A land-survey firm maps quarries, roads and farmland with its own aircraft and crews. Its sites are large, and few have a runway. It needs an electric survey drone that takes off and lands vertically on a cleared patch and covers ground on a wing. Two people carry it in an estate car and assemble it on site. The firm pays for its own repairs, so a damaged wing panel, tail, lift motor or its controller must be exchangeable in the field with hand keys, leaving the rest of the airframe in use.

It carries the firm's mapping camera looking straight down. The camera weighs 0.42 kg, its body measures 72 × 64 mm, and its foot has a 1/4-20 thread with a hole for a 5 mm locating pin 14 mm away. Heavier cameras will follow.

The maker is a small plastics and light-fabrication workshop. It has no room for resin lay-up, and its powder printer takes pieces up to 400 mm long.

| Need | Target or limit |
|---|---|
| Payload, camera included | 1.2 kg |
| Cruise time on one charge, plus take-off and landing | 2 h |
| Cruise power | 520 W |
| Supply, as on the firm's other aircraft | 45.6 V nominal |
| Take-off mass with full payload | 17 kg at most |
| Span | 3.3 m at most |
| Longest piece when packed | 1.4 m at most |
| Manoeuvre load | 3.8 g |
| Touchdown | 1 m/s descent |
| Air temperature | −10 to 45 °C |
| Field exchange of the items above | hand keys only |
| Volume | 100 a year |
| Cost to make, without camera | about €12,000 |

**Design reasoning**

## What two hours and a vertical take-off ask for

Cruise takes 520 W × 2 h = 1,040 Wh. Hover draws about 60 A at 45.6 V, or 2.7 kW, so two minutes add 91 Wh. Two 22.8 V, 30 Ah packs in series hold 1,368 Wh, and the flight uses 83% of that. They weigh 5.0 kg.

I estimate 13.5 kg with the camera. Full payload adds 0.8 kg, and wire, glue and paint could add another 1 kg. All loads are therefore taken at 15.3 kg, or 150 N.

| Layout | At these limits | Result |
|---|---|---|
| Multicopter | 2.7 kW × 2 h = 5.4 kWh, about 20 kg of packs | over 17 kg before any airframe |
| Tilting rotors | saves a 0.4 kg cruise drive, adds loaded pivots and tilt servos | more to repair in the field |
| Four fixed lift rotors and a pusher | 1.5 kg of lift drives idle in cruise | chosen |

The pusher leaves the nose clear for the pitot and satellite receiver. It also rules out a central tail boom, so two booms carry both the rotors and the tail. Inward-leaning fins, joined by a flat top, close them into a frame.

## A wing that fits the car

A 3.0 m wing cut in half gives 1.5 m pieces, over the 1.4 m limit. Three pieces work: a 0.89 m centre and two panels of 1.25 m with their joiners. The 1.26 m boom is the longest piece.

The area is about 0.54 m², and I expect a stall near 19.5 m/s at full load. Cruise is 23 m/s. A 2.4 m span at the same chords has about 0.43 m² and stalls near 22 m/s, which leaves almost no margin.

The lift propellers are 406 mm across, with centres 380 mm ahead of and behind the pattern's middle. They clear the wing by about 70 mm at both edges.

## The panel joint

At 3.8 g an outer panel lifts about 171 N, centred 0.43 m out: 74 N m. The joiner is a 16 × 1.5 mm tube in 7075-T6 with a section modulus of 227 mm³, so it sees about 325 MPa, against a yield near 500.

A 20 mm tube would be easier on stress but doesn't fit. At the outer sleeve's far end the wing is about 24 mm thick, with 21 mm between the lined skins, and a sleeve for that tube needs 22 mm.

Each 18 mm sleeve is potted between two plywood webs and two carbon caps. Two dowels a side take torsion, and an M3 screw through each locks the panel on.

## Stiffness without lay-up

Bought-in moulded composite would take a large share of the cost aim. A fully printed panel would need three lengths and glued joints across its span. I choose polycarbonate, vacuum-formed in hollow tools so that the outside takes the tool's surface.

Polycarbonate alone is too soft. A 0.2 mm carbon sheet, laid at 45° inside each 0.95 mm wing skin, is several times as stiff in shear. The boom shells get pultruded carbon strips, because each motor notch removes 70 mm of their upper half. A rear rotor at its 59 N peak bends the boom with 59 × 0.278 = 16 N m at the saddle's edge.

| Pieces | Material | Process and what it asks |
|---|---|---|
| Pod and boom halves, wing skins | PC, 2.0, 1.5 and 0.95 mm | vacuum forming, routing; open halves |
| Hatch, cowl, tail, control surfaces, saddles, motor cradles, rear bulkhead, centre wing's end ribs | PA12 | powder printing; under 400 mm, hollows open to let powder out |
| Webs, other ribs, keels, front and middle bulkheads, floor | birch plywood, 3 to 6 mm | laser; flat, with tabs and slots |
| Motor plates, firewall, avionics decks, camera plates | phenolic laminate, 2 and 3 mm | laser |
| Bushes, leg, gear and foot blocks | aluminium 6061-T6 | turned, milled or sawn |
| Joiners, dowels, tail spigots, gear bow | aluminium 7075-T6 | sawn tube, turned bar, bent plate |
| Front leg, rear feet | spring steel | wire bending |

At 100 sets a year, printing needs no tools and forming needs only one-sided ones.

## Turning the rotors and surfaces

The balance point lies about 60 mm ahead of the rotor pattern's middle. The front pair carries 440/760 of the weight, or 43 N each.

| Axis | Needs | Has |
|---|---|---|
| Front lift rotors | 0.735 N m in hover, estimated | 0.75 rated, 1.5 peak |
| Rear lift rotors | about 0.53 N m | 0.75 rated |
| Pusher | about 0.6 N m at 6,500 rpm | 0.9 rated |
| Ailerons | about 0.35 N m at 38 m/s | 0.6 rated |
| Ruddervators | about 0.1 N m at 38 m/s | 0.6 rated |

All five propellers sit directly on outrunner motors with two ball bearings each. Servo arm and horn are both 19 mm long, so the surface turns as far as the arm.

The nylon ailerons expand against the carbon-lined wing. From the hinge beside the horn to the farthest one is 504 mm: 504 × 110e-6 × 30 K = 1.7 mm. That one hinge locates the aileron, and the other four float 1.8 mm each way.

## Landing on springs

The pusher's tip stands 36 mm above the ground. An 8 mm aluminium bow carries the rear feet, and I estimate 23 mm of stroke at 1 m/s. The front leg is 5 mm wire with one coil inside the pod. The coil's opening also admits cooling air, which leaves through slots under the tail cowl.

## Camera bay

The camera hangs on four silicone dampers. Its plate has the 1/4-20 screw and the 5 mm pin, and comes out downwards after the belly panel. The panel ends ahead of the gear bow, so wing and gear stay on.

## Power, leads and hoses

Motors, propellers, controllers, servos, packs, autopilot and receivers are bought. Main leads are 16 mm² for 100 A in transition. Each motor has its own fuse and pair of leads.

At each boom a connector with four 40 A contacts mates blind as the boom is bolted on; a lift motor draws 33 A at most. Each lift controller rides on a cover under the boom, with its fins in the rotor's wash. Two short silicone hoses join the pitot to its pressure sensor in the nose.

## Assembly and field exchange

1. Bond the pod's frame, solder the heavy leads on it while it is open, then close the halves.
2. Fit legs, avionics, power board and pusher.
3. Build each of the wing's three pieces on its lower skin, pot the sleeves, lay the centre's leads and close the upper skin.
4. Bond strips, cradles and saddle into each boom, close it, and fit motors and controllers.
5. Bolt the wing to the pod with four M5, and each boom to the wing with two.
6. Slide in the tail, then the panels.
7. Fit camera and packs, and the propellers after the stop test.

In the field a panel comes off with two screws, the tail with two, a controller with two, and a lift motor with four plate screws once its controller is lowered and unplugged.

## Check against the brief

| Target | Verdict |
|---|---|
| Payload 1.2 kg | to be tested; the front lift motors have only 2% torque in hand, so their heat in hover must be measured in 45 °C air. That the four camera dampers hold 1.2 kg at 3.8 g isn't shown yet and needs a pull test |
| 2 h cruise | to be tested; 83% of the packs if cruise power holds. What cold and aged packs still give must be measured, as only 17% is left |
| 520 W | to be tested; it needs a lift-to-drag ratio near 12 with four stopped rotors in the airstream |
| 45.6 V | met, 2 × 22.8 V = 45.6 V |
| 17 kg | met on estimate, 15.3 kg; first aircraft to be weighed |
| Span 3.3 m | met, 3.00 m |
| Packed piece 1.4 m | met, 1.26 m; loading an estate car and assembly on site by two people are still to be tried |
| 3.8 g | to be tested; flight structure needs a factor of 1.5, and the joiner comes closest with 500 / 325 = 1.5. The sleeves' bond sees about 4.5 MPa. Resin with glass bubbles would hold about 5, a factor of only 1.1, and sleeve and caps leave no depth for a longer outer sleeve. The potting is therefore epoxy with cotton flock alone, which adds 24 g. I estimate that it holds 8 MPa at 45 °C, and 8 / 4.5 = 1.8. The sun heats a parked wing above the air, so bonded samples must reach 4.5 × 1.5 = 6.8 MPa at the highest temperature measured at the sleeves of a wing left in the sun in 45 °C air, and a test wing that never flies must hold 3.8 × 1.5 = 5.7 g on the ground before any flight |
| 1 m/s touchdown | missed if lift is cut first, as the front leg then takes a set; to be tested with the rotors lifting. Before release the leg needs thicker wire, sized for a landing without lift, with a wider-wound coil and a leg block and opening to suit, which adds weight and loads the keels more. Still to be worked out are the diameters of wire and coil, their room in the 20 mm between the keels, and the keels' strength |
| −10 to 45 °C | missed for a wing parked in hot sun, otherwise to be tested; aileron hinges use 1.7 of 1.8 mm at −10 °C. Fitted at 20 °C, they run out of float at 20 + 32 = 52 °C, which a wing parked in the sun can pass. Before release they must become wider hinges with more float, sized for the temperature measured on such a wing |
| Field exchange | to be tested; hand keys are enough, and to fit every aircraft the dowels of spare panels and the spigots of spare tails are bonded in line on a master airframe |
| 100 a year | to be tested on the first batch |
| €12,000 | not costed; bought parts, material and working hours must be priced before release. Formed skins, laser-cut plywood, stock carbon and model-aircraft drives serve it |

Two more hazards stay open. The booms are light but flexible: I estimate 0.07° of tail twist or tilt for each newton there, so control response needs a flight test. Flutter and the control lost to this flexing must be worked out up to 1.2 × 38 = 46 m/s before that flight; if either falls short, the booms need thicker carbon strips. Cruise also lies only about 18% above the stall at full load. A gust or steep turn could use that up, so the autopilot limits the bank to 30°, where the stall rises from 19.5 to 21 m/s, and starts the lift rotors before the wing stalls. The speed for this needs a flight test before release, and each rescue costs charge.

The model doesn't have the stronger front leg or the wider aileron hinges yet: it still has the 5 mm wire with its present coil, block and opening, and 12 mm hinges with 1.8 mm of float.

design.py (build123d, millimetres) builds the pieces and their assembly, and ends with product, the parts list, where each made piece names the folder of its shop programs. Part 1 of 4:

FILE: design.py
"""Twin-boom lift-and-cruise VTOL survey drone. X runs along the left wing, Y aft, Z up; Y = 0 is the middle of the rotor pattern."""

import math
from bisect import bisect
from functools import cache

from build123d import *


BOND, THIN_BOND = 0.15, 0.08  # glue lines
RIM = 0.09  # a formed half stops so far short of the parting, for the glue
SEAM = 0.3  # gap between pieces that come apart
FAR = 4000  # reach of a cutting body
LOW = (Align.CENTER, Align.CENTER, Align.MIN)
HIGH = (Align.CENTER, Align.CENTER, Align.MAX)
X, Y, Z = Vector(1, 0, 0), Vector(0, 1, 0), Vector(0, 0, 1)

# Wing, in its own frame, whose XY is the chord plane
WING_Z, INCIDENCE = 266, 1.5
WING = Location((0, 0, WING_Z), (-INCIDENCE, 0, 0))
JOINT_X, TIP_X = 447, 1290
CENTRE_ROWS = [(0, -107, 141, 26), (JOINT_X, -107, 100, 26)]  # x, leading edge, trailing edge, thickness
OUTER_ROWS = [CENTRE_ROWS[1], (TIP_X, -114, 20, 17)]
TIP_ROWS = [  # x, leading edge, trailing edge, thickness, rise, cant
    (*OUTER_ROWS[1], 0, 0), (1340, -116, 14.5, 16, 0, 1), (1384, -118, 8, 15, 1.5, 4), (1420, -119, 1, 13.5, 5, 11),
    (1447, -116, -7, 12, 12, 19), (1467, -107, -12, 10, 20, 27), (1481, -93, -17, 7.5, 29, 36),
    (1491, -73, -21, 5, 37, 42), (1497, -51, -24, 3, 43, 45), (1500, -32, -25, 1.2, 46, 45)]
CAMBER = 0.16  # of the thickness
TRAILING = 1.0  # thickness of the trailing edges
SKIN, LINER_T = 0.95, 0.2
SHELL = SKIN + BOND + LINER_T
UNDER_SKIN = SHELL + THIN_BOND  # how far ribs and webs stay under the surface
SKIN_EDGE, SCRAPED = 0.7, 1  # the wall where it is drawn deepest and round the deburred openings, and the width of that land
HUMP_HALF, HUMP_FROM, HUMP_RISE = 40, -35, 15  # pusher fairing on the centre wing

# Pod
POD_ROWS = [  # y, half width, bottom, top, fullness of the back
    (-586, 2.5, 150.5, 155.5, 2.0), (-570, 18, 141.5, 169, 2.1), (-528, 51, 129, 201, 2.2), (-460, 81, 120, 234, 2.2),
    (-370, 103, 117, 258, 2.2), (-270, 109, 121, 269, 2.2), (-200, 105, 124, 272, 2.2), (-140, 94, 127, 273, 2.2),
    (-95, 82, 130, 276, 2.6), (-20, 66, 138, 276, 3.0), (50, 55, 151, 276, 3.0), (100, 44, 173, 276, 2.7),
    (142, 33, 199, 276, 2.3), (170, 27, 211, 272, 2.2)]
BELLY_FULLNESS = 2.2
POD_WIDEST = 0.46  # height of the widest line, as a share of the depth
POD_WALL = 2.0
POD_END, COWL_END = 142, 170
DRAFT = 2  # at the parting of formed halves

# Booms, about their own axis
BOOM_X, BOOM_Z, ROTOR_Y = 395, 238, 380
BOOM_ROWS = [  # y, half width, half height, fullness
    (-502, 2.5, 2.5, 2.0), (-490, 11, 9, 2.4), (-465, 19.5, 15.5, 3.0), (-420, 24, 19, 3.5), (420, 24, 19, 3.5),
    (500, 22.5, 18, 3.3), (600, 18, 15, 2.8), (762, 10, 10, 2.0)]
BOOM_STRAIGHT, BOOM_END = 420, 762
BOOM_WALL = 1.5

# Tail; a fin's X runs from its top corner down to the boom, and its Z is the outer face
FIN_LEAN, FIN_SPAN = 37, 328
FIN_ROWS = [(0, 888, 978, 11), (FIN_SPAN, 786, 917, 16)]
TOP_HALF = BOOM_X - FIN_SPAN * math.cos(math.radians(FIN_LEAN))
TOP_Z = BOOM_Z + FIN_SPAN * math.sin(math.radians(FIN_LEAN))
FIN = Location((TOP_HALF, 0, TOP_Z), (0, FIN_LEAN, 0))
STUB_R, STUB_END = 9, 942
BLEND_R, BLEND_CHORD, BLEND_T = 90, 36, 5.5  # rounds the leading edge inside each top corner

# Propellers
PROP_R, LIFT_PITCH, PUSHER_PITCH = 203, 140, 254
BLADE_ROWS = [(6, 15, 7), (20, 17, 6), (40, 29, 4.5), (65, 36, 4), (100, 33, 3.2), (140, 25, 2.4), (175, 17, 1.7), (195, 12, 1.3), (PROP_R, 6, 1)]  # radius, chord, thickness

# Wing structure
PLY, PLY_THICK, ROOT_RIB_T = 3, 4, 6
PRINT_WALL = 1.0
SPAR_Y, SPAR_Z = -42, 3.7
JOINER_D, JOINER_WALL, ENGAGED = 16, 1.5, 200
SLEEVE_D, CAP_T, CAP_L = 18, 1, 820
CRADLE_W, POTTING_PAST = 15, 3  # the end rib's cradle at a sleeve's mouth; how far the potting runs on past the sleeve's other end
WEB_FACES = (SPAR_Y - SLEEVE_D / 2, SPAR_Y + SLEEVE_D / 2 + PLY_THICK)  # aft faces of the front and rear webs
CENTRE_END, OUTER_START = JOINT_X - SEAM / 2, JOINT_X + SEAM / 2
END_RIB_T, TIP_SPIGOT = 4, 10
CENTRE_RIBS, OUTER_RIBS = (62, 160, 255, 350), (640, 870, 1106)
CENTRE_RIB_TS = (ROOT_RIB_T, PLY, PLY, PLY)
TAB_H, TAB_Z = 6, 3  # each rib has a tab in a slot of its web
NOSE_TUBE = (8, 7, 800)  # backs the seam of the leading edge: outside, bore, length
NOSE_TUBE_ENDS = {"centre": ((-400, -100.3, 0.35), (400, -100.3, 0.35)), "outer": ((463, -101, 0.33), (1263, -105.4, 0.64))}
HARD_WEB, HARD_FLANGE, HARD_W = 4, 2, 24  # the hardpoints that tie the bushes to the spar: web, flange and its width
CROSS_WEB = 6  # the webs that run from a bush along the span
DUCT_Y, DUCT_Z = -6, 4.5  # cable way through the centre ribs
PORT = (72, 30, -10)  # cable opening under the centre wing: width, length, y
DOWEL_D, DOWEL_OUT, DOWEL_HEAD = 6, 19, (8, 1.5)
SERVO_PLUG_D, SERVO_PLUG_L, SERVO_PLUG_AT = 8, 8, (0, 4)
BOOM_PLUG_Y, WING_SOCKET_Z, BOOM_PLUG_Z = 1, -5.5, -12.2  # heights of the flanges' mating sides
DSUB_FLANGE, DSUB_BACK, DSUB_NOSE, DSUB_SCREW = (12.5, 53, 1), (10.8, 41.1), (7.9, 38.4), 23.5  # shell size B to IEC 60807-3
AILERON_WAY = (1, 9.5)  # where the aileron's lead passes the end rib
KEY_PEG, KEY_AT, KEY_IN = (4, 12), (10, -88), 4  # keeps a boom off the wrong side: size, place inboard of the boom and along it, reach into the wing

# Fasteners on top of the wing
BUSHES = {"pod front": (44, -78), "pod rear": (35, 46), "boom front": (BOOM_X, -67), "boom rear": (BOOM_X, 51)}
BUSH_SHANK, BUSH_BORE, BUSH_HEAD_H = 10, 5.5, 6
BUSH_HEAD = {"pod": 14, "boom": 18}
BUSH_WELL, BUSH_SINK = (10.5, 4), 11.2  # counterbore for ISO 7380 M5, countersink for ISO 10642 M5
LOCK_X, LOCK_YS, LOCK_WASHER_T = 434, (-69, 51), 0.8
CLEAR = {2: 2.4, 3: 3.4, 4: 4.5, 5: 5.5}
TAPPING_HOLE, TAPPING_BOSS = 2.3, 9  # for ST2.9 x 9.5

# Control surfaces; a hinge frame has X along the hinge and Y aft
AILERON_HINGE, AILERON_TRAVEL, AILERONS_UP = ((457, 44), (1100, 3)), 20, (4, 10)
RUDDER_HINGE, RUDDER_TRAVEL = ((16, 948), (294, 885)), 25
KNUCKLE_R, HINGE_GAP, END_GAP, BEVEL = 2, 2.3, 1, 18
HINGE_W, LEAF_L, LEAF_T, BARREL_D, HINGE_PIN, HINGE_PLAY = 12, 12, 1.3, 3, 1, 0.04  # pinned flat hinges
AILERON_LEAVES, RUDDER_LEAVES = ((15, 126, 300, 470, 630), 8), ((25, 135, 240), 5.5)  # places along the hinge, and the skin's slope there
HINGE_FLOAT = 1.8  # end play each way: the nylon ailerons grow with warmth, and the carbon wing doesn't
AILERON_FLOATS, RUDDER_FLOATS = (True, False, True, True, True), (False,) * 3  # which hinges float; the one beside the horn locates an aileron
CLEVIS_PIN, CLEVIS_HOLE = 1.5, 1.55
AILERON_HORN, RUDDER_HORN = 106, 256  # along the hinge
LEVER, PUSHROD, SERVO_DROP = 19, 46, 3.5  # arm and horn make a parallelogram
HORN_SCREW_Y, HORN_TOP, HORN_SEAT, HORN_BASE, BLADE_T = 8, 1.2, -12, 4, 1.6
SERVO_LUGS = ((-21.5, -11), (-21.5, 27))
SERVO_DOOR, SERVO_DOOR_AT = (50, 49), (-17, 8)
HOOD, HOOD_W = [(-16, 0, 0), (-16, -23.5, 15), (22, -23.5, 0), (22, 0, 0)], 9  # over the servo arm, as (y, z, corner radius)

# Boom fittings, about the boom's axis
NOTCH_HALF, NOTCH_Z = 35, 2
VENT_X, VENT_Y, VENT, VENT_PLATE, CROWN_R = 6.5, 306.5, (47, 3.2), (22, 55, 0.8), 200
SADDLE_W, SADDLE_YS = 34, (-142, 102)
MOTOR_Z, MOTOR_PLATE, PLATE_HOLES, MOTOR_PCD = -4, (38, 66, 3), (28, 56), 25  # four M3 on 25 mm
ESC, ESC_FROM_MOTOR, ESC_SINK = (32, 66, 11), 110, (26, 58, 7.8)  # its finned sink stands through the cover, in the rotor's wash
ESC_SOCKETS, ESC_SOCKETS_Y = (32, 12, 10), 14
ESC_DOOR, ESC_WINDOW, ESC_SCREW, ESC_SEAT, ESC_HEAD_Z = (34, 122), 100, 55, -14.2, -17.2  # the cover under each controller
STRIPS = {  # carbon strips bedded inside the shell: from y, to y, turn of the section, width, thickness
    "longeron": (-345, 560, -0.59, 6, 2), "upper longeron": (-250, 340, 0.59, 6, 2), "notch strip": (230, 530, -0.06, 6, 2),
    "seam strip": (-340, 228, 0, 12, 0.5), "cone strip": (533, 688, 0, 6, 0.5),
    "crown strip": (BOOM_STRAIGHT, 720, math.pi / 2, 10, 1), "keel strip": (336, 720, -math.pi / 2, 10, 1)}
PROP_SEAT, PROP_HUB_H, PROP_WASHER_T = 43, 10, 2
ROTORS = [("front right", -1, -1, 1, -4.5), ("front left", 1, -1, -1, 2), ("rear left", 1, 1, 1, -1.5), ("rear right", -1, 1, -1, -2.5)]  # side, end, hand, angle
SPIGOT_D, SPIGOT_WALL, SPIGOT_YS, TAIL_SCREW_Y = 12, 3, (700, 845), 746
SOCKET_BORE = 12.1  # the tail socket is reamed
TONGUE, TONGUE_Y, CORNER_SCREWS, CORNER_FACE = (24, 50, 4), 919, ((13, 902), (13, 936)), 4.4

# Pod openings, as (y, z, corner radius) in the side view
HATCH_LINE = [(-570, 320, 0), (-570, 200, 0), (-252, 209, 55), (-252, 320, 0)]
SEAT_LINE = [(-108, 320, 0), (-108, 261.3, 8.5), (-70, 258, 150), (-20, 256.8, 150), (50, 258, 150), (175, 262, 0), (175, 320, 0)]
BELLY_LINE = [(-10, 100, 0), (-10, 196, 12), (120, 196, 12), (120, 100, 0)]
BUTTON_Y, BUTTON_TURN, BUTTON_D, BUTTON_L, BUTTON_NUT = -496, 1.35, 12, 16, 2.6  # the safety button on the left cheek
FOAM_T, FOAM_GAP = 2, 1.35  # both gaskets, free and squeezed
LATCH_Y, LATCH_Z, LATCH_SEAT = -514, 199, 208
CHEEK_Y, CHEEK_SCREW, CHEEK_EAR, PITOT_DROP, PITOT_LIFT, PITOT_D = -465, 18, 1.2, 11, 2.5, 4
CHEEK_HOLES = ((CHEEK_SCREW, 0, 3.4), (-CHEEK_SCREW, 0, 3.4), (0, -PITOT_DROP, 11))  # two screws and the hoses

# Inside the pod
FLOOR_Z, FLOOR_HALF, FLOOR_YS = 153, 64, (-445, 4)
BULKHEADS = (-242, -115)  # aft faces
FRAME_YS, FRAME_WALL, FRAME_FLANGE = (86, 116), 4, (130, 1.5)  # the boxed rear bulkhead, and the end and thickness of its gluing flange
KEEL_X, KEEL_YS, LAP_Z, TONGUE_Z = 10, (-418, -34), 140, 134
SEAM_STRIP, BELLY_STRIP_YS = (2 * (KEEL_X - BOND), 1), (-350, -14)  # backs the seam of the halves
SHELF_Z, SHELF_HALF, NOSE_DECK_Z, SEAT_Z = 251, 24, 150, 252
NOSE_DECK_YS = (-535, -461)
BATTERY, BATTERY_Y, STRAP_Y, STOP_Y = (63, 200, 90), -219, -285, -329
PACK_ROOM, PULL_LOOP = (4, 5), (44, 22, 15)  # room for swelling beside and over the packs; a pack's loop
PACK_SOCKET, PACK_SOCKET_AT, PACK_SOCKET_SPAN, PACK_FLANGE, PACK_SCREW, PACK_PLUG_L = (13, 26), (85, 198), (-16, 12), 2, 18, 26
MAIN_HOLE, SIGNAL_HOLE, SHELF_HOLE, NOSE_HOLE = (74, 203, 13), (71, 178, 15), (44, 250, 12), (80, 163, 15)  # cable ways in the bulkheads: x, z, diameter
AIR_HOLES = ([(24, 137, 14), (44, 139, 11)], [(22, 142, 10), (70, 224, 11)])  # cooling air goes from the front leg's opening to the cowl's slots
KEEL_SLOTS = ((-185, 138), (-325, 135))
DECK, DECK_Y, POSTS, POST_H, SPACER_H = (66, 96, 2), -58, (54, 84), 26, 6
BOARD_Z, BOARD_T = FLOOR_Z + 2 * DECK[2] + POST_H + SPACER_H, 1.6
INLET_Y, INLET_PITCH = -41, 30
INLET_W, INLET_H, INLET_THREAD = 10, 6, 5.5  # the board's M5 terminals, WP-THRBU 74650195
INLET_PIN, INLET_PIN_PITCH, INLET_HOLE = (1.1, 1.1, 2.5), 4.435, 1.85  # their nine solder pins
RING_D, RING_HOLE, RING_T, RING_L, RING_BARREL = 11, 5.3, 1.2, 20, (5.8, 10)  # a main lead's lug, DIN 46234 5-16
RING_WASHER, SPRING_WASHER = (10, 5.3, 1), (9.2, 5.1, 1.2)  # the washers on it, the lock washer pressed flat
MAIN_SLANT = 25  # a main lead passes the bulkhead aslant, which eases its bend
PILOT, PILOT_Y, PAD_T = (39, 54, 17), -74, 3
RADIO, RADIO_Y, AERIAL, AERIAL_AT = (44, 30, 12), -27, (10, 72), (-22, 198)
GNSS, GNSS_AT = (40, 40, 16), (12, -486, NOSE_DECK_Z)
AIRSPEED, AIRSPEED_AT = (18, 22, 16), (-27, -477, NOSE_DECK_Z)
SPARE_GNSS, SPARE_GNSS_AT = (30, 30, 10), (0, -150, SHELF_Z)
RECEIVER, RECEIVER_AT = (20, 32, 8), (0, -205, SHELF_Z)
CAMERA_Y, CAMERA_Z, DAMPERS, DAMPER_H, PLATE_T = 42, 227, (48, 48), 8, 2
CARRIER_Z, BRIDGE_Z, CARRIER_SCREW = CAMERA_Z + PLATE_T, CAMERA_Z + 2 * PLATE_T + DAMPER_H, 41
TRIPOD_DEPTH, TRIPOD_WASHER_T, TRIPOD_PIN, TRIPOD_PIN_Y = 5.5, 1.6, (5, 6), 14  # to ISO 1222
BELLY_SCREWS = [(s * x, y, z) for x, y, z in ((12, -2, FLOOR_Z - PLY), (14, 80.5, 173)) for s in (1, -1)]  # tops of the panel's bosses
BELLY_GRIP = 4
COWL_SCREWS = ((20, 130), (-20, 130))
PUSHER_Z, PUSHER_PCD, FIREWALL_T, PUSHER_SEAT, PUSHER_HUB_H = 239, 30, 3, 46, 12  # four M4 on 30 mm
PUSHER_ESC, PUSHER_ESC_Z, PUSHER_ESC_SCREW, HEAT_PAD_T = (52, 20, 32), 218, 8, 1  # finned, and screwed down on the gear block
PHASE_SLOT = (18, 9, 17)  # length, width, distance under the shaft
COWL_SLOT, COWL_SLOT_XS, COWL_SLOT_Y = (6, 16), (-9, 0, 9), 155

# Legs
LEG_D, LEG_RAKE, LEG_KNEE, LEG_KNEE_R, LEG_TOE, BOOT_D = 5, 35, -578, 7.5, 24, 6.5
LEG_SHANK, LEG_NECK, LEG_GRIP = 192, 14, 20
COIL_R, COIL_PITCH, LEG_OPENING = 10.5, 6, 30  # one turn inside the pod springs the leg
LEG_BOLTS, LEG_SCREW = ((-396, 134), (-362, 136)), (10, 8)
BOW_Y, BOW_Z, BOW_T, BOW_W, BOW_TIP_W, BOW_R = 101, 165, 8, 26, 18, 50
BOW_FLAT, BOW_ARM, BOW_TAB, BOW_DROOP, BOW_TOE = 28, 216, 24, 23, 4
BOW_BOLT_X, FOOT_IN, FOOT_D, FOOT_R, FOOT_TOE = 14, 8, 4, 6, 6
FOOT_BLOCK = (10, 24, 18)
FOOT_GRIP, FOOT_SCREW_Y, FOOT_SET_Z, FOOT_THREAD = 12, 5.5, 5, 7
FOOT_UP = FOOT_GRIP - FOOT_BLOCK[2] - BOW_T
GEAR_BLOCK, GEAR_THREAD, ESC_THREAD = (40, 18, PUSHER_ESC_Z - HEAT_PAD_T - BOW_Z), 14, 9
GEAR_BOLTS, GEAR_BORE = [(x, z) for z in (189, 210) for x in (15, -15)], (16, 190)  # the bore lightens it: diameter, z


# ---------------------------------------------------------------- outer bodies

def between(rows, at):
    """The sizes at a station on the straight line through two rows."""
    a, b = rows
    return [p + (q - p) * (at - a[0]) / (b[0] - a[0]) for p, q in zip(a[1:], b[1:])]


def faired(rows, at):
    """The sizes at a station on curves that pass through all rows and never overshoot them."""
    rates = [[(q - p) / (b[0] - a[0]) for p, q in zip(a[1:], b[1:])] for a, b in zip(rows, rows[1:])]
    inner = [[2 * p * q / (p + q) if p * q > 0 else 0 for p, q in zip(a, b)] for a, b in zip(rates, rates[1:])]
    slopes = [[2 * p - q for p, q in zip(rates[0], inner[0])], *inner, rates[-1]]
    k = min(max(bisect([r[0] for r in rows], at) - 1, 0), len(rows) - 2)
    h = rows[k + 1][0] - rows[k][0]
    t = (at - rows[k][0]) / h
    return [(1 + 2 * t) * (1 - t) ** 2 * a + t * (1 - t) ** 2 * h * p + t * t * (3 - 2 * t) * b + t * t * (t - 1) * h * q
            for a, b, p, q in zip(rows[k][1:], rows[k + 1][1:], slopes[k], slopes[k + 1])]


def oval(turn, half, bulge, fullness):
    """A point of a half section: along the parting, and away from it."""
    c, s = math.cos(turn), math.sin(turn)
    r = (abs(c) ** fullness + abs(s) ** fullness) ** (-1 / fullness)
    return r * c * (half - math.tan(math.radians(DRAFT)) * bulge * r * s * (1 - r * s)), bulge * r * s


def pod_point(y, turn):
    """The pod's left side; turn runs from 0 on its back to pi on its belly."""
    width, bottom, top, above = faired(POD_ROWS, y)
    mid = bottom + POD_WIDEST * (top - bottom)
    up, out = oval(turn, top - mid, width, above) if turn < math.pi / 2 else oval(turn, mid - bottom, width, min(above, BELLY_FULLNESS))
    return Vector(out, y, mid + up)


def boom_point(y, turn):
    """The boom's upper side."""
    across, up = oval(turn, *faired(BOOM_ROWS, y))
    return Vector(across, y, up)


def sunk(point, y, turn, wall):
    """The point of the same station that lies one wall under the surface."""
    p = point(y, turn)
    normal = (point(y + 0.01, turn) - point(y - 0.01, turn)).cross(point(y, turn + 0.001) - point(y, turn - 0.001))
    flat = Vector(normal.X, 0, normal.Z)
    outward = math.copysign(1, flat.dot(p - (point(y, 0) + point(y, math.pi)) / 2))
    return p - flat * (outward * wall * normal.length / flat.length ** 2)


def ring(point, y, wall=0.0, half=False):
    """A section of pod or boom, or its half on one side of the parting."""
    away = X if point is pod_point else Z
    spots = [sunk(point, y, math.pi * k / 20, wall) for k in range(21)]
    for k in (0, -1):
        spots[k] -= away * spots[k].dot(away)
    curve = lambda points: Edge.make_spline(points, parameters=list(range(21)))
    return Wire([curve(spots), Edge.make_line(spots[-1], spots[0]) if half else curve([p - away * (2 * p.dot(away)) for p in spots[::-1]])])


@cache
def pod_body(wall=0.0, half=False):
    """The pod from its nose to past the cowl; with a wall, the room inside."""
    nose, end = POD_ROWS[0][0] + (1.1 * wall if wall < 3 else 2 * wall), COWL_END + 2 + wall
    return Solid.make_loft([ring(pod_point, nose + (end - nose) * (k / 35) ** 1.5, wall, half) for k in range(36)])


@cache
def boom_body(wall=0.0, half=False):
    """The boom from its nose to past the tail joint; with a wall, the room inside."""
    nose, end = BOOM_ROWS[0][0] + 1.1 * wall, BOOM_END + 12 + wall
    front = [nose + (-BOOM_STRAIGHT - nose) * (k / 11) ** 1.4 for k in range(12)]
    back = [BOOM_STRAIGHT + (end - BOOM_STRAIGHT) * k / 11 for k in range(12)]
    parts = [Solid.make_loft([ring(boom_point, y, wall, half) for y in run]) for run in (front, (-BOOM_STRAIGHT, BOOM_STRAIGHT), back)]
    return parts[0].fuse(*parts[1:], glue=True)


def foil_z(s, side, thick, camber=CAMBER):
    """Height of the upper (1) or lower (-1) surface of a NACA four-digit section at the share s of its chord."""
    half = 5 * thick * (0.2969 * math.sqrt(s) - 0.126 * s - 0.3516 * s ** 2 + 0.2843 * s ** 3 - 0.1036 * s ** 4) + s * TRAILING / 2
    return camber * thick * (1 - ((s - 0.4) / (0.4 if s < 0.4 else 0.6)) ** 2) + side * half


def foil_points(lead, trail, thick, side, wall=0.0, upto=1.0, camber=CAMBER):
    """(y, z) along one surface from the leading edge aft, one wall under it."""
    spot = lambda s: Vector(lead + s * (trail - lead), foil_z(s, side, thick, camber))
    points = [(lead + wall, 0.0)]
    for k in range(1, 19):
        s = upto * (1 - math.cos(math.pi * k / 36))
        way = (spot(s + 1e-4) - spot(s - 1e-4)).normalized()
        points.append((spot(s).X + side * wall * way.Y, spot(s).Y - side * wall * way.X))
    return points


def foil_curve(x, points):
    return Edge.make_spline([Vector(x, y, z) for y, z in points], parameters=list(range(len(points))))


def foil(x, lead, trail, thick, wall=0.0, camber=CAMBER):
    """A whole section; with a wall, the room inside, which stops where it gets too thin."""
    upto = 1 - (2 * wall + 0.6) / (2.3 * thick) if wall > 0 else 1
    upper, lower = (foil_points(lead, trail, thick, side, wall, upto, camber) for side in (1, -1))
    return Wire([foil_curve(x, upper), Edge.make_line((x, *upper[-1]), (x, *lower[-1])), foil_curve(x, lower[::-1])])


def hump(x, y):
    """Height of the pusher fairing over the centre wing."""
    if abs(x) >= HUMP_HALF or y <= HUMP_FROM:
        return 0.0
    return HUMP_RISE * ((y - HUMP_FROM) / (CENTRE_ROWS[0][2] - HUMP_FROM)) ** 1.6 * (1 - (abs(x) / HUMP_HALF) ** 2.2) ** 2


def half_foil(x, sizes, side, wall):
    """The part of a wing section on one side of the chord plane; the room inside reaches past that plane."""
    lead, trail, thick = sizes
    points = foil_points(lead, trail, thick, side, wall, 1 - min(wall, SKIN_EDGE) / (trail - lead))
    end = points[-1][0]
    if side > 0:
        points = [(y - 0.05 * hump(x, y), z + hump(x, y)) for y, z in points]
    points[0] = (lead + wall, side * RIM)
    corners = [points[-1], (end, -2 * side), (lead + wall, -2 * side), points[0]] if wall else [points[-1], (end, side * RIM), points[0]]
    return Wire([foil_curve(x, points), *(Edge.make_line((x, *a), (x, *b)) for a, b in zip(corners, corners[1:]))])


def wing_sizes(x):
    return between(CENTRE_ROWS if abs(x) <= JOINT_X else OUTER_ROWS, abs(x))


def wing_z(x, y, side):
    lead, trail, thick = wing_sizes(x)
    return foil_z((y - lead) / (trail - lead), side, thick) + (hump(x, y) if side > 0 else 0)


def fin_z(x, y):
    lead, trail, thick = between(FIN_ROWS, x)
    return foil_z((y - lead) / (trail - lead), 1, thick, 0)


@cache
def centre_half(side, wall=0.0, past=0.0):
    """The upper or lower half of the centre wing."""
    end, blend = CENTRE_END + past, HUMP_HALF + 8
    station = lambda x: abs(x) if abs(x) >= blend else (x * x / blend + blend) / 2
    runs = ((-end, -blend), [blend * k / 10 for k in range(-10, 11)], (blend, end))
    parts = [Solid.make_loft([half_foil(x, between(CENTRE_ROWS, station(x)), side, wall) for x in run]) for run in runs]
    return parts[0].fuse(*parts[1:], glue=True)


@cache
def outer_half(side, wall=0.0, past=0.0):
    """The upper or lower half of the left outer panel."""
    return Solid.make_loft([half_foil(x, between(OUTER_ROWS, x), side, wall) for x in (OUTER_START - past, *OUTER_RIBS[1:], TIP_X - RIM + past)])


def panel(rows, x0, x1, wall=0.0, camber=CAMBER):
    """A straight-tapered length of wing or fin."""
    return Solid.make_loft([foil(x, *between(rows, x), wall, camber) for x in (x0, x1)])


def tip_body(wall=0.0):
    """The left upturned tip."""
    rows = [(k, *row) for k, row in enumerate(TIP_ROWS)]
    stations = [0.05 + k * 0.44 for k in range(11)] if wall else [k / 2 for k in range(2 * len(rows) - 1)]
    sections = []
    for k in stations:
        x, lead, trail, thick, rise, cant = faired(rows, k)
        sections.append(Location((x, 0, rise), (0, -cant, 0)) * foil(0, lead, trail, thick, wall))
    return Solid.make_loft(sections)


def corner_blend():
    """The fin's half of the blend inside a top corner."""
    lead, reach = FIN_ROWS[0][1] + SEAM, BLEND_R * math.tan(math.radians(FIN_LEAN / 2))
    under = foil_points(lead, lead + BLEND_CHORD, BLEND_T, -1, camber=0)
    with BuildPart() as blend:
        with BuildSketch(Plane.YZ.offset(reach)):
            with BuildLine():
                Spline(*under)
                Polyline(under[-1], (under[-1][0], 8), (lead, 8), under[0])
            make_face()
        revolve(axis=Axis((reach, 0, -BLEND_R), -Y), revolution_arc=FIN_LEAN / 2 + 1)
        split(bisect_by=Plane.XY.offset(-SEAM), keep=Keep.BOTTOM)
    return blend.part


def fin_body():
    """The left fin with its root fillet and its length of boom."""
    lead, trail, thick = FIN_ROWS[1][1:]
    with BuildPart() as fin:
        add(panel(FIN_ROWS, -8, FIN_SPAN, camber=0))
        add(corner_blend())
        add(Solid.make_loft([foil(FIN_SPAN - up, lead + back, lead + 55, 7, camber=0) for up, back in ((32, 12), (23, 6), (15, -2), (6, -18))]))
        with BuildSketch(Plane((FIN_SPAN, 0, 0))):
            with BuildLine():
                Polyline((2.5, STUB_END), (0, STUB_END), (0, BOOM_END + SEAM), (STUB_R, BOOM_END + SEAM), (STUB_R, trail - 30))
                TangentArc((STUB_R, trail - 30), (2.5, STUB_END), tangent=(0, 1))
            make_face()
        revolve(axis=Axis((FIN_SPAN, 0, 0), Y))
    return fin.part


def propeller(pitch, hand, bore, hub_d, hub_h):
    """Two blades along X on a hub that stands on Z = 0; hand 1 pulls toward +Z when it turns anticlockwise."""
    sections = []
    for k in range(17):
        r = BLADE_ROWS[0][0] + (PROP_R - BLADE_ROWS[0][0]) * (k / 16 - math.sin(math.pi * k / 8) / 12)
        chord, thick = faired(BLADE_ROWS, r)
        twist = math.degrees(math.atan(pitch / (2 * math.pi * max(r, 50)))) * min(1, r / 36)
        section = foil(r, -0.45 * chord, 0.55 * chord, thick)
        sections.append(Location((0, 0, hub_h / 2), (-twist, 0, 0)) * section)
    blade = Solid.make_loft(sections)
    with BuildPart() as prop:
        Cylinder(hub_d / 2, hub_h, align=LOW)
        with PolarLocations(0, 2):
            add(blade.mirror(Plane.XZ) if hand > 0 else blade)
        Hole(bore / 2)
    return prop.part


# ---------------------------------------------------------------- frames and outlines

def flipped(v):
    return Vector(-v.X, v.Y, v.Z)


def other_side(place):
    """The matching place on the right side, for a piece that is symmetric about its own YZ plane."""
    frame = Plane(place)
    return Plane(flipped(frame.origin), -flipped(frame.x_dir), flipped(frame.z_dir)).location


def both(place):
    return [place, other_side(place)]


def grid(size):
    return [(i * size[0] / 2, j * size[1] / 2) for j in (-1, 1) for i in (1, -1)]


def bolt_circle(diameter):
    return grid((diameter / math.sqrt(2),) * 2)


def hinge_frames(ends, height):
    """A hinge line close under the upper surface: its frame, the same frame laid flat on the chord plane, and its length."""
    a, b = (Vector(x, y, height(x, y) - KNUCKLE_R) for x, y in ends)
    along = (b - a).normalized()
    return Plane(a, along, Z - along * along.Z).location, Plane((a.X, a.Y, 0), (along.X, along.Y, 0), Z).location, (b - a).length


AILERON, AILERON_PLAN, AILERON_L = hinge_frames(AILERON_HINGE, lambda x, y: wing_z(x, y, 1))
RUDDER, RUDDER_PLAN, RUDDER_L = hinge_frames(RUDDER_HINGE, fin_z)
AILERON_SERVO = AILERON * Pos(AILERON_HORN, -PUSHROD, -SERVO_DROP)
RUDDER_SERVO = RUDDER * Pos(RUDDER_HORN, -PUSHROD, -SERVO_DROP)
WING_ON_BOOM = Pos(0, 0, -BOOM_Z) * WING
PUSHER = Location((0, COWL_END, PUSHER_Z), (-90, 0, 0))
LEG_WAY = Y.rotate(Axis.X, LEG_RAKE)
LEG_BEND = Vector(0, LEG_KNEE, LEG_KNEE_R + BOOT_D / 2)
LEG_COIL = Location(LEG_BEND + Z.rotate(Axis.X, LEG_RAKE) * LEG_KNEE_R + LEG_WAY * LEG_SHANK, (LEG_RAKE, 0, 0))  # Y runs up the leg
LEG_MOUTH = LEG_COIL * Pos(COIL_PITCH, LEG_NECK)


def cheek_frame():
    """On the pod's right cheek: X forward along the skin, Z outward."""
    here, ahead = (flipped(pod_point(y, math.pi / 2)) for y in (CHEEK_Y, CHEEK_Y - 1))
    return Plane(here, Vector((ahead - here).X, -1, 0), Vector((ahead - here).X, -1, 0).cross(Z)).location


def button_frame():
    """On the pod's left cheek, with Z square to the skin."""
    here = pod_point(BUTTON_Y, BUTTON_TURN)
    aft, up = pod_point(BUTTON_Y + 0.1, BUTTON_TURN) - here, pod_point(BUTTON_Y, BUTTON_TURN - 0.001) - here
    return Plane(here, aft, aft.cross(up)).location


def bush_sizes(kind):
    """Head diameter, and the heights of a bush's top and bottom in the wing."""
    x, y = BUSHES[kind]
    proud = 0.4 if kind.startswith("boom") else -0.4
    return BUSH_HEAD[kind.split()[0]], round(wing_z(x, y, 1) + proud, 1), round(wing_z(x, y, -1) - 0.4, 1)


def lock_frames(y):
    """A lock screw's seat, square to the skin, and the middle of the dowel under it."""
    slope = math.degrees(math.atan(wing_z(LOCK_X, y + 0.5, 1) - wing_z(LOCK_X, y - 0.5, 1)))
    seat = Location((LOCK_X, y, wing_z(LOCK_X, y, 1) + 0.03), (slope, 0, 0))
    return seat, seat * Pos(0, 0, (wing_z(LOCK_X, y, -1) - wing_z(LOCK_X, y, 1)) / 2)


def bow_line():
    """The left half of the gear bow's upper face, as (x, z): middle, first bend, arm, second bend and tip."""
    turn = lambda degrees: Vector(1, 0).rotate(Axis.Z, degrees)
    first = Vector(BOW_FLAT, -BOW_R - BOW_T)
    shoulder = first + turn(90 - BOW_DROOP) * (BOW_R + BOW_T)
    wrist = shoulder + turn(-BOW_DROOP) * BOW_ARM
    tab = wrist + (turn(90 - BOW_DROOP) - turn(90 + BOW_TOE)) * BOW_R
    return [Vector(0, 0), Vector(BOW_FLAT, 0), shoulder, wrist, tab, tab + turn(BOW_TOE) * BOW_TAB]


CHEEK, BUTTON = cheek_frame(), button_frame()
FOOT_ON_BOW = Location((bow_line()[-1].X, 0, bow_line()[-1].Y), (0, -BOW_TOE, 0)) * Pos(-FOOT_IN, 0, 0)
FOOT = Pos(0, BOW_Y, BOW_Z) * FOOT_ON_BOW
FOOT_DOWN = (FOOT.position.Z - FOOT_D / 2) / math.cos(math.radians(BOW_TOE))


def outline(corners, grow=0.0):
    """A face from corners (u, v, radius)."""
    with BuildSketch() as sketch:
        add(Face(Wire.make_polygon([c[:2] for c in corners])))
        for u, v, radius in corners:
            if radius:
                fillet(sketch.vertices().sort_by_distance((u, v, 0))[0], radius)
        if grow:
            offset(amount=grow, kind=Kind.INTERSECTION)
    return sketch.face()


def sideways(corners, grow=0.0):
    """An outline of the side view, run right through the aircraft."""
    return Solid.extrude(Plane.YZ.offset(-200) * outline(corners, grow), X * 400)


def slab(x=(-FAR, FAR), y=(-FAR, FAR), z=(-FAR, FAR)):
    """A box between limits; one number stands for plus and minus."""
    spans = [sorted(s) if isinstance(s, tuple) else (-s, s) for s in (x, y, z)]
    return Solid.make_box(*(b - a for a, b in spans), Plane(tuple(a for a, _ in spans)))


def rod(d, start, end, at=(0, 0, 0), along=Z):
    """A cylinder on the line through a point, between two distances from it."""
    return Solid.make_cylinder(d / 2, abs(end - start), Plane(Vector(at) + along * min(start, end), z_dir=along))


def rounded(width, length, radius, place=Location()):
    with BuildSketch() as sketch:
        RectangleRounded(width, length, radius)
    return place * sketch.face()


def through(face, start=-60, end=60):
    return Solid.extrude(Pos(0, 0, start) * face, Z * (end - start))


def cut(*shapes):
    add(list(shapes), mode=Mode.SUBTRACT, clean=False)


def keep(shape):
    add(shape, mode=Mode.INTERSECT, clean=False)


def right_hand(left):
    with BuildPart() as piece:
        add(left, clean=False)
        mirror(about=Plane.YZ, mode=Mode.REPLACE)
    return piece.part


def turned(*profile):
    """A body of revolution about Z from (radius, z) corners."""
    with BuildPart() as piece:
        with BuildSketch(Plane.XZ):
            add(Face(Wire.make_polygon(profile)))
        revolve(axis=Axis.Z)
    return piece.part


def hinge_cutout(plan, length, grow=0.0):
    return rounded(length + 2 * (END_GAP + grow), 90 + 2 * grow, 1.6 + grow, plan * Pos(length / 2, 45 - HINGE_GAP))


def wing_servo_door(grow=0.0):
    return rounded(SERVO_DOOR[0] + 2 * grow, SERVO_DOOR[1] + 2 * grow, 4 + grow, AILERON_PLAN * Pos(AILERON_HORN, -PUSHROD) * Pos(*SERVO_DOOR_AT))


def fin_servo_door(grow=0.0):
    return rounded(SERVO_DOOR[0] + 2 * grow, SERVO_DOOR[1] + 2 * grow, 4 + grow, RUDDER_PLAN * Pos(RUDDER_HORN - SERVO_DOOR_AT[0], SERVO_DOOR_AT[1] - PUSHROD))


def centre_openings(grow=0.0):
    sizes = [(*PORT[:2], 8, Pos(0, PORT[2])), *((DSUB_FLANGE[0] + 1.5, DSUB_FLANGE[1] + 2, 3, Pos(s * BOOM_X, BOOM_PLUG_Y)) for s in (1, -1))]
    keys = [Face(Wire.make_circle(CLEAR[KEY_PEG[0]] / 2 + grow, Plane((s * (BOOM_X - KEY_AT[0]), KEY_AT[1], 0)))) for s in (1, -1)]
    return [*(rounded(width + 2 * grow, length + 2 * grow, radius + grow, place) for width, length, radius, place in sizes), *keys]


def leg_opening():
    """The front leg's coil goes in here, and so does the cooling air"""
    return LEG_COIL * rod(LEG_OPENING, -70, LEG_NECK, (0, 0, COIL_R), Y)


def saddle_opening(grow=0.0):
    return rounded(SADDLE_W + 2 * grow, SADDLE_YS[1] - SADDLE_YS[0] + 2 * grow, 12 + grow, Pos(0, sum(SADDLE_YS) / 2))


def controller_door(y, grow=0.0):
    return rounded(ESC_DOOR[0] + 2 * grow, ESC_DOOR[1] + 2 * grow, 7 + grow, Pos(0, y))


def vents():
    return [rounded(VENT[1], VENT[0], VENT[1] / 2 - 0.05, Pos(x, y)) for x, y in grid((2 * VENT_X, 2 * VENT_Y))]


# ---------------------------------------------------------------- pod

@cache
def pod_shell():
    """The whole skin, from which the hatch, its gasket and the belly panel are cut."""
    return pod_body().cut(pod_body(POD_WALL))


def pod_room():
    return pod_body(POD_WALL + BOND)


def pod_lining(region, thickness):
    """What lies in a region of a layer on the inside of the skin."""
    return (pod_room() & region).cut(pod_body(POD_WALL + BOND + thickness))


@cache
def pod_half():
    with BuildPart() as half:
        add(pod_body(0.0, True))
        cut(pod_body(POD_WALL))
        cut(slab(RIM))
        cut(slab(y=(POD_END, FAR)), *(sideways(line) for line in (HATCH_LINE, SEAT_LINE, BELLY_LINE)))
        cut(leg_opening())
    return half.part


def make_pod_left():
    with BuildPart() as half:
        add(pod_half())
        cut(BUTTON * rod(BUTTON_D + 0.2, -8, 4))
    return half.part


def make_pod_right():
    with BuildPart() as half:
        add(right_hand(pod_half()))
        cut(*(CHEEK * rod(d, -8, 4, (x, y, 0)) for x, y, d in CHEEK_HOLES))
    return half.part


def make_belly_strip():
    with BuildPart() as strip:
        add(pod_lining(slab(SEAM_STRIP[0] / 2, BELLY_STRIP_YS, (0, FLOOR_Z)), SEAM_STRIP[1]))
    return strip.part


def make_back_strip():
    with BuildPart() as strip:
        add(pod_lining(slab(SEAM_STRIP[0] / 2, (BULKHEADS[0] + BOND, BULKHEADS[1] - PLY_THICK - BOND), (SHELF_Z, FAR)), SEAM_STRIP[1]))
    return strip.part


def make_hatch():
    back = HATCH_LINE[2][0]
    under = sunk(pod_point, back, 0.14, POD_WALL + 0.2).Z
    guide = sunk(pod_point, -335, 1.22, POD_WALL + 0.4)
    with BuildPart() as fittings:
        add(rod(11, LATCH_Z, 220, (0, LATCH_Y, 0)))
        add([slab(14, (back - 16, back - 2), (under - 1, 280)), slab(14, (back - 16, back + 4), (under - 2.5, under))])  # tongue
        add([slab((s * (guide.X - 2), s * guide.X), (-326, -306), (202, 222)) for s in (1, -1)])  # side guides
        keep(pod_body(POD_WALL / 2))
    with BuildPart() as hatch:
        add(pod_shell())
        keep(sideways(HATCH_LINE, -FOAM_GAP))
        add(fittings.part)
        cut(rod(8.5, LATCH_SEAT, 230, (0, LATCH_Y, 0)), rod(CLEAR[4], 190, 230, (0, LATCH_Y, 0)))
    return hatch.part


def make_hatch_gasket():
    with BuildPart() as gasket:
        add(pod_shell())
        keep(sideways(HATCH_LINE).cut(sideways(HATCH_LINE, -FOAM_T)))
    return gasket.part


def make_belly_panel():  # the camera's door; it ends ahead of the gear bow
    with BuildPart() as belly:
        add(pod_shell())
        keep(sideways(BELLY_LINE, -SEAM) & slab(y=(-FAR, FRAME_YS[0] - SEAM)))
        add([rod(9.5, 100, z, (x, y, 0)) & pod_body(POD_WALL / 2) for x, y, z in BELLY_SCREWS])
        cut(rod(60, 100, 190, (0, CAMERA_Y, 0)))
        for x, y, z in BELLY_SCREWS:
            cut(rod(6.5, 100, z - BELLY_GRIP, (x, y, 0)), rod(CLEAR[3], 100, z + 1, (x, y, 0)))
    return belly.part


def firewall_face(grow=0.0):
    return Face(ring(pod_point, COWL_END, POD_WALL - grow))


def make_tail_cowl():
    start = POD_END + BOND
    with BuildPart() as cowl:
        add(pod_body())
        keep(slab(y=(start, COWL_END)))
        add(Solid.extrude(Pos(0, 1) * Face(ring(pod_point, POD_END, POD_WALL + 0.5)), Y * -8) & slab(z=(0, SEAT_Z)))  # spigot
        cut(Solid.make_loft([Pos(0, -8) * ring(pod_point, POD_END, 2 * POD_WALL), Pos(0, 1) * ring(pod_point, COWL_END, 2.5 * POD_WALL)]))
        cut(Solid.extrude(Pos(0, 1) * firewall_face(BOND), Y * -(FIREWALL_T + 1)))
        add(slab(18, (start, start + 4), (SEAT_Z - 1, 268)))
        for (x, y), s in zip(COWL_SCREWS, (1, -1)):  # lugs
            add(slab((x - s * 6, x + s * 8), (y - 6, start + 6), (SEAT_Z - 7, SEAT_Z)))
            cut(rod(4, SEAT_Z - 7, SEAT_Z, (x, y, 0)))
        cut(*(PUSHER * rod(6, -40, -20, (x, y, 0)) for x, y in bolt_circle(PUSHER_PCD)))  # a key reaches the motor's screws
        cut(*(through(rounded(*COWL_SLOT, 2.5, Pos(x, COWL_SLOT_Y)), 190, 220) for x in COWL_SLOT_XS))  # air outlets
    return cowl.part


def make_firewall():
    with BuildPart() as plate:
        with BuildSketch():
            add(PUSHER.inverse() * firewall_face())
            with Locations(bolt_circle(PUSHER_PCD)):
                Circle(CLEAR[4] / 2, mode=Mode.SUBTRACT)
            Circle(7, mode=Mode.SUBTRACT)
            with Locations((0, PHASE_SLOT[2])):
                SlotOverall(*PHASE_SLOT[:2], mode=Mode.SUBTRACT)
        extrude(amount=FIREWALL_T)
    return plate.part


def bulkhead(index, windows, holes):
    """A frame across the pod; windows are (half width, bottom, top, x), holes (x, z, diameter) on the left, and mirrored."""
    y = BULKHEADS[index]
    with BuildPart() as frame:
        with BuildSketch():
            for face, mode in ((y, Mode.ADD), (y - PLY_THICK, Mode.INTERSECT)):
                add(Plane.XZ.offset(-face).location.inverse() * Face(ring(pod_point, face, POD_WALL + BOND)), mode=mode)
            for half, low, high, x in windows:
                with Locations((x, (low + high) / 2)):
                    Rectangle(2 * half, high - low, mode=Mode.SUBTRACT)
            for x, z, d in (*holes, *AIR_HOLES[index]):
                with Locations((x, z), (-x, z)):
                    Circle(d / 2, mode=Mode.SUBTRACT)
        extrude(amount=PLY_THICK)
    return frame.part


KEEL_LAPS = [(KEEL_X, 100, TONGUE_Z, 0), *((PLY / 2 + 0.1, 100, LAP_Z, s * (KEEL_X + PLY / 2)) for s in (1, -1))]


def make_front_bulkhead():
    (x, z), (width, height) = PACK_SOCKET_AT, PACK_SOCKET
    packs = (BATTERY[0] + 0.5 + PACK_ROOM[0], FLOOR_Z - PLY, FLOOR_Z + BATTERY[2] + PACK_ROOM[1], 0)
    shelf = (SHELF_HALF + 0.1, FLOOR_Z, SHELF_Z + SPARE_GNSS[2] + 1, 0)
    sockets = [(width / 2 + 0.1, z - height / 2 - 0.1, z + height / 2 + 0.1, s * x) for s in (1, -1)]
    return bulkhead(0, [packs, shelf, *sockets, *KEEL_LAPS], [NOSE_HOLE, *((x, z + e * PACK_SCREW, CLEAR[3]) for e in (1, -1))])


def make_middle_bulkhead():
    slots = [(DECK[0] / 2 + 0.2, FLOOR_Z - PLY, FLOOR_Z + 0.2, 0), (SHELF_HALF + 0.2, SHELF_Z - PLY, SHELF_Z + 0.2, 0), (36, 178, 228, 0)]
    return bulkhead(1, [*slots, *KEEL_LAPS], [MAIN_HOLE, SIGNAL_HOLE, SHELF_HOLE])


def make_rear_bulkhead():
    """A box frame with a socket for the gear block and a pad for the bow; it closes the belly behind the camera's door"""
    (front, back), (flange_y, flange_t), deck, socket = FRAME_YS, FRAME_FLANGE, BOW_Z + GEAR_BLOCK[2], GEAR_BLOCK[0] / 2 + FRAME_WALL
    with BuildPart() as hollow:
        add([slab(60, (front + FRAME_WALL, POD_END), (deck, 300)), slab(60, (back, POD_END), (100, 300))])
        add([slab((s * socket, s * 60), (front + FRAME_WALL, back - FRAME_WALL), (100, 300)) for s in (1, -1)])
        keep(pod_body(POD_WALL + BOND + flange_t))
    with BuildPart() as frame:
        add(pod_room() & slab(y=(front, flange_y), z=(0, SEAT_Z)))
        add(pod_body() & sideways(BELLY_LINE, -SEAM) & slab(y=(front, FAR)))
        add(slab(BOW_FLAT - 3, FRAME_YS, (BOW_Z, BELLY_LINE[1][1] - 3)))
        cut(hollow.part)
        cut(slab(32, (front - 1, back), (deck + 1, 300)))
        cut(Pos(0, BOW_Y) * slab(GEAR_BLOCK[0] / 2 + BOND, (-GEAR_BLOCK[1] / 2, GEAR_BLOCK[1] / 2 + 2 * BOND)))
        cut(*(rod(CLEAR[4], front - 1, BOW_Y, (x, 0, z), Y) for x, z in GEAR_BOLTS))
        for x, y, z in BELLY_SCREWS[2:]:
            add(Pos(x, y, z) * slab(4, (-4, front - y + 1), (0, 7)))
            cut(rod(4, z, z + 7, (x, y, 0)))
    return frame.part


def make_keel():
    top, stations = FLOOR_Z - PLY, [KEEL_YS[0] + (KEEL_YS[1] - KEEL_YS[0]) * k / 16 for k in range(17)]
    belly = [(y, sunk(pod_point, y, math.pi - (KEEL_X + PLY + 0.4) / faired(POD_ROWS, y)[0], POD_WALL + BOND).Z) for y in stations]
    with BuildPart() as keel:
        with BuildSketch():
            with BuildLine():
                Spline(belly)
                Polyline(belly[-1], (KEEL_YS[1], top), (KEEL_YS[0], top), belly[0])
            make_face()
            with Locations([(y - PLY_THICK / 2, LAP_Z + 10) for y in BULKHEADS[:2]]):
                Rectangle(PLY_THICK + 0.2, 20, mode=Mode.SUBTRACT)
            with Locations((STRAP_Y, top)):
                Rectangle(24, 5, mode=Mode.SUBTRACT)
            with Locations(*KEEL_SLOTS):
                SlotOverall(44, 11, mode=Mode.SUBTRACT)
            with Locations(*LEG_BOLTS):
                Circle(CLEAR[3] / 2, mode=Mode.SUBTRACT)
        extrude(amount=PLY)
    return keel.part

FLOOR_NUTS = [*((x, DECK_Y + y) for x, y in grid(POSTS)), (0, STOP_Y)]


def make_floor():
    step = BULKHEADS[1] - PLY_THICK
    edge = [(FLOOR_HALF, FLOOR_YS[0], 12), (FLOOR_HALF, step, 0), (DECK[0] / 2, step, 0), (DECK[0] / 2, -26, 0), (31, -12, 0), (21, FLOOR_YS[1], 3)]
    with BuildPart() as floor:
        with BuildSketch():
            add(outline([*edge, *((-x, y, r) for x, y, r in edge[::-1])]))
            with Locations([(s * 36, y) for s in (1, -1) for y in (-385, -280, -175)]):
                RectangleRounded(28, 70, 8, mode=Mode.SUBTRACT)
            with Locations((0, -411)):
                RectangleRounded(2 * KEEL_X + 1, 56, 2, mode=Mode.SUBTRACT)
            with Locations(*FLOOR_NUTS, *(spot[:2] for spot in BELLY_SCREWS[:2])):
                Circle(2.3, mode=Mode.SUBTRACT)
        extrude(amount=PLY)
    return floor.part


def make_shelf():
    with BuildPart() as shelf:
        with BuildSketch():
            RectangleRounded(2 * SHELF_HALF, BULKHEADS[1] - BULKHEADS[0] + PLY_THICK, 1)
        extrude(amount=PLY)
    return shelf.part


def seat_opening(grow=0.0):
    edge = [(35, -106.5, 2), (48, -92, 6), (44, 6, 3), (33, 6, 0), (33, 84, 6), (26, 120, 6)]
    return through(outline([*edge, *((-x, y, r) for x, y, r in edge[::-1])], grow), 200, 300)


def wing_room(gap):
    """All that lies over the centre wing's underside, lowered by a gap."""
    under = foil_points(*wing_sizes(HUMP_HALF), -1, -gap)
    with BuildPart() as room:
        with BuildSketch(Plane.YZ):
            with BuildLine():
                Spline(under)
                Polyline(under[-1], (200, under[-1][1]), (200, 60), (under[0][0], 60), under[0])
            make_face()
        extrude(amount=200, both=True)
    return WING * room.part


POD_BOLTS = [WING * Pos(s * BUSHES[kind][0], BUSHES[kind][1], bush_sizes(kind)[2]) for kind in ("pod front", "pod rear") for s in (1, -1)]


def make_wing_seat():
    with BuildPart() as seat:
        add(slab(90, (BULKHEADS[1], POD_END - 1), (SEAT_Z, 290)))
        cut(seat_opening(), *(slab((s * 37, s * 51), (BULKHEADS[1], -100), (240, 256.5)) for s in (1, -1)))
        add([slab((p.position.X, 2 * p.position.X), (p.position.Y - 7, p.position.Y + 7), (SEAT_Z - 6, 270)) for p in POD_BOLTS])
        add(slab(90, (BULKHEADS[1] + 16, FRAME_YS[0] - BOND), (SEAT_Z - 15, SEAT_Z + 1)).cut(pod_body(POD_WALL + 2.5)))  # sills
        cut(wing_room(FOAM_GAP))
        add([place * rod(13, -12, 0) for place in POD_BOLTS])
        add(Pos(0, CAMERA_Y) * slab(36, 33, (BRIDGE_Z, SEAT_Z + 1)).cut(slab(33, 40, (BRIDGE_Z + PLATE_T, 300))))
        keep(pod_room())
        cut(*(place * rod(6, -13, 1) for place in POD_BOLTS), rod(20, 230, 245, (0, CAMERA_Y, 0)))
        cut(*(rod(CLEAR[3], 230, 245, (x, CAMERA_Y + y, 0)) for x, y in grid(DAMPERS)))
        for x, y in COWL_SCREWS:
            cut(rod(CLEAR[3], 240, 270, (x, y, 0)), rod(6.5, SEAT_Z + 3, 270, (x, y, 0)))
    return seat.part


def make_seat_gasket():
    with BuildPart() as gasket:
        add(wing_room(FOAM_GAP).cut(wing_room(FOAM_GAP - FOAM_T)))
        keep(seat_opening(4).fuse(*(place * rod(20, -6, 6) for place in POD_BOLTS)).cut(seat_opening()) & WING * slab(z=(-FAR, 0.5)))
        cut(*(place * rod(13.4, -8, 8) for place in POD_BOLTS))
    return gasket.part


def make_root_fairing():
    with BuildPart() as fairing:
        add(pod_body())
        keep(slab(32, (SEAT_LINE[0][0] + SEAM, -90), (269.5, 290)))
        keep(rod(194, 260, 290, (0, -198, 0)))  # ends in a step, not a feather edge
        cut(WING * Pos(0, -0.08, 0.08) * centre_half(1))
    return fairing.part


def make_nose_deck():
    with BuildPart() as deck:
        add([slab(100, NOSE_DECK_YS, (NOSE_DECK_Z - 3, NOSE_DECK_Z)), slab(100, (NOSE_DECK_YS[1] - 3, NOSE_DECK_YS[1]), (100, NOSE_DECK_Z))])
        add(rod(11, NOSE_DECK_Z - 1, LATCH_Z, (0, LATCH_Y, 0)))
        with BuildSketch(Plane.XZ.offset(-LATCH_Y)):
            Polygon((-26, NOSE_DECK_Z - 1), (26, NOSE_DECK_Z - 1), (0, LATCH_Z - 2), align=None)
        extrude(amount=1.5, both=True)
        flanges = slab(100, NOSE_DECK_YS, (NOSE_DECK_Z - 1, NOSE_DECK_Z + 12)).fuse(CHEEK * slab(CHEEK_SCREW + 5, (-32, 5), (-30, 0)))
        add(flanges.cut(pod_body(POD_WALL + 7)))
        keep(pod_room())
        cut(rod(5, LATCH_Z - 10, LATCH_Z, (0, LATCH_Y, 0)), leg_opening())
        cut(*(CHEEK * rod(TAPPING_HOLE, -12, 0, (s * CHEEK_SCREW, 0, 0)) for s in (1, -1)), CHEEK * rod(14, -17, 0, (0, -PITOT_DROP, 0)))
    return deck.part


def make_pitot_mount():
    with BuildPart() as mount:
        with BuildSketch(Plane.XY.offset(-4)):
            Ellipse(CHEEK_SCREW + 5, 9)
        extrude(amount=4 + CHEEK_EAR)
        with BuildSketch(Plane.XY.offset(-4)):
            with Locations((0, -6)):
                Ellipse(15, 13)
        extrude(amount=10)
        fillet(mount.edges().group_by(Axis.Z)[-1], 2.5)
        cut(CHEEK.inverse() * pod_body())
        cut(Pos(0, -PITOT_DROP) * slab((-11, 40), PITOT_D / 2 + 0.05, (-6, PITOT_LIFT + PITOT_D / 2 + 0.05)))
        cut(*(rod(3.2, -6, 6, (s * CHEEK_SCREW, 0, 0)) for s in (1, -1)))
    return mount.part


def make_avionics_deck():
    with BuildPart() as deck:
        with BuildSketch():
            RectangleRounded(*DECK[:2], 5)
            with Locations(grid(POSTS)):
                Circle(CLEAR[3] / 2, mode=Mode.SUBTRACT)
            with GridLocations(12, 38, 5, 2):
                SlotOverall(32, 5, rotation=90, mode=Mode.SUBTRACT)
        extrude(amount=DECK[2])
    return deck.part


def make_power_board():
    with BuildPart() as board:
        with BuildSketch():
            Rectangle(*DECK[:2])
            with Locations(grid(POSTS)):
                Circle(1.6, mode=Mode.SUBTRACT)
            with Locations([(s * INLET_PITCH / 2, INLET_Y) for s in (1, -1)]), GridLocations(INLET_PIN_PITCH, INLET_PIN_PITCH, 3, 3):
                Circle(INLET_HOLE / 2, mode=Mode.SUBTRACT)
        extrude(amount=BOARD_T)
    return board.part


CARRIER_SCREWS = [(s * CARRIER_SCREW, 0) for s in (1, -1)]


def mount_plate(*holes):
    """The outline of the camera's two plates; holes are (diameter, places)."""
    with BuildPart() as plate:
        with BuildSketch():
            RectangleRounded(DAMPERS[0] + 12, DAMPERS[1] + 12, 6)
            RectangleRounded(2 * CARRIER_SCREW + 10, 26, 6)
            for d, places in holes:
                with Locations(places):
                    Circle(d / 2, mode=Mode.SUBTRACT)
        extrude(amount=PLATE_T)
    return plate.part


def make_camera_carrier():  # hangs on the dampers
    return mount_plate((14, [(0, 0)]), (CLEAR[3], grid(DAMPERS)), (4.6, CARRIER_SCREWS))


def make_camera_plate():  # comes off with the camera, from below; 1/4-20 tripod screw and locating pin to ISO 1222
    return mount_plate((6.6, [(0, 0)]), (TRIPOD_PIN[0] + 0.1, [(0, TRIPOD_PIN_Y)]), (7, grid(DAMPERS)), (CLEAR[3], CARRIER_SCREWS))


def make_battery_stop():
    face = BATTERY_Y - BATTERY[1] / 2 - STOP_Y
    with BuildPart() as stop:
        with BuildSketch(Plane.YZ):
            add(outline([(-8, 0, 0), (face, 0, 0), (face, 16, 1), (face - 3, 16, 1), (face - 3, 4, 2), (-8, 4, 1)]))
        extrude(amount=20, both=True)
        Hole(CLEAR[3] / 2)
    return stop.part


# ---------------------------------------------------------------- legs

def make_front_leg():
    heel, top = LEG_BEND - Z * LEG_KNEE_R, (LEG_MOUTH * Pos(0, LEG_GRIP)).position
    turn = [(LEG_COIL * Pos(COIL_PITCH * (1 - angle / 360), 0, COIL_R) * Rot(-angle, 0, 0) * Pos(0, 0, -COIL_R)).position for angle in range(0, 361, 45)]
    with BuildPart() as leg:
        with BuildLine() as path:
            last = Line(top, turn[0])
            for spot in turn[1:]:
                last = TangentArc(last @ 1, spot, tangent=last % 1)
            shank = Line(turn[-1], turn[-1] - LEG_WAY * LEG_SHANK)
            TangentArc(shank @ 1, heel, tangent=-LEG_WAY)
            Line(heel, heel + Y * LEG_TOE)
        with BuildSketch(Plane(top, z_dir=LEG_WAY)):
            Circle(LEG_D / 2)
        sweep(path=path.wire())
    return leg.part


def leg_block_outline():
    low, high, ridge = ((LEG_MOUTH * Pos(0, u, v)).position for u, v in ((0, -9), (0, LEG_SCREW[1]), (LEG_SCREW[0] + 6, LEG_SCREW[1])))
    (front, _), (back, level) = LEG_BOLTS
    return outline([(low.Y, low.Z, 1), (back + 6, low.Z, 2), (back + 6, level + 5, 2), (front + 6, ridge.Z, 2), (ridge.Y, ridge.Z, 2), (high.Y, high.Z, 1)])


def make_leg_block():
    with BuildPart() as block:
        with BuildSketch(Plane.YZ):
            add(leg_block_outline())
            with Locations(*LEG_BOLTS):
                Circle(CLEAR[3] / 2, mode=Mode.SUBTRACT)
        extrude(amount=KEEL_X, both=True)
        cut(LEG_MOUTH * rod(LEG_D + 0.1, 0, LEG_GRIP, along=Y), LEG_MOUTH * rod(4, 0, 20, (0, LEG_SCREW[0], 0)))
    return block.part


def make_gear_bow():
    top = bow_line()
    under = [p - Vector(0, BOW_T).rotate(Axis.Z, a) for p, a in zip(top, (0, 0, -BOW_DROOP, -BOW_DROOP, BOW_TOE, BOW_TOE))]
    edge = [(0, BOW_W / 2), ((top[2].X + under[2].X) / 2, BOW_W / 2), ((top[3].X + under[3].X) / 2, BOW_TIP_W / 2), (FAR, BOW_TIP_W / 2)]
    with BuildPart() as bow:
        with BuildSketch(Plane.XZ):
            with BuildLine():
                for p in (top, under):
                    for k in (0, 2, 4):
                        Line(p[k], p[k + 1])
                    for k in (1, 3):
                        TangentArc(p[k], p[k + 1], tangent=p[k] - p[k - 1])
                for k in (0, -1):
                    Line(top[k], under[k])
            make_face()
        extrude(amount=BOW_W, both=True)
        with BuildSketch():
            Polygon(*((x, -y) for x, y in edge), *edge[::-1], align=None)
        extrude(amount=200, both=True, mode=Mode.INTERSECT)
        cut(rod(CLEAR[5], -10, 1, (BOW_BOLT_X, 0, 0)), *(FOOT_ON_BOW * rod(CLEAR[3], -10, 1, (0, s * FOOT_SCREW_Y, 0)) for s in (1, -1)))
        mirror(about=Plane.YZ)
    return bow.part
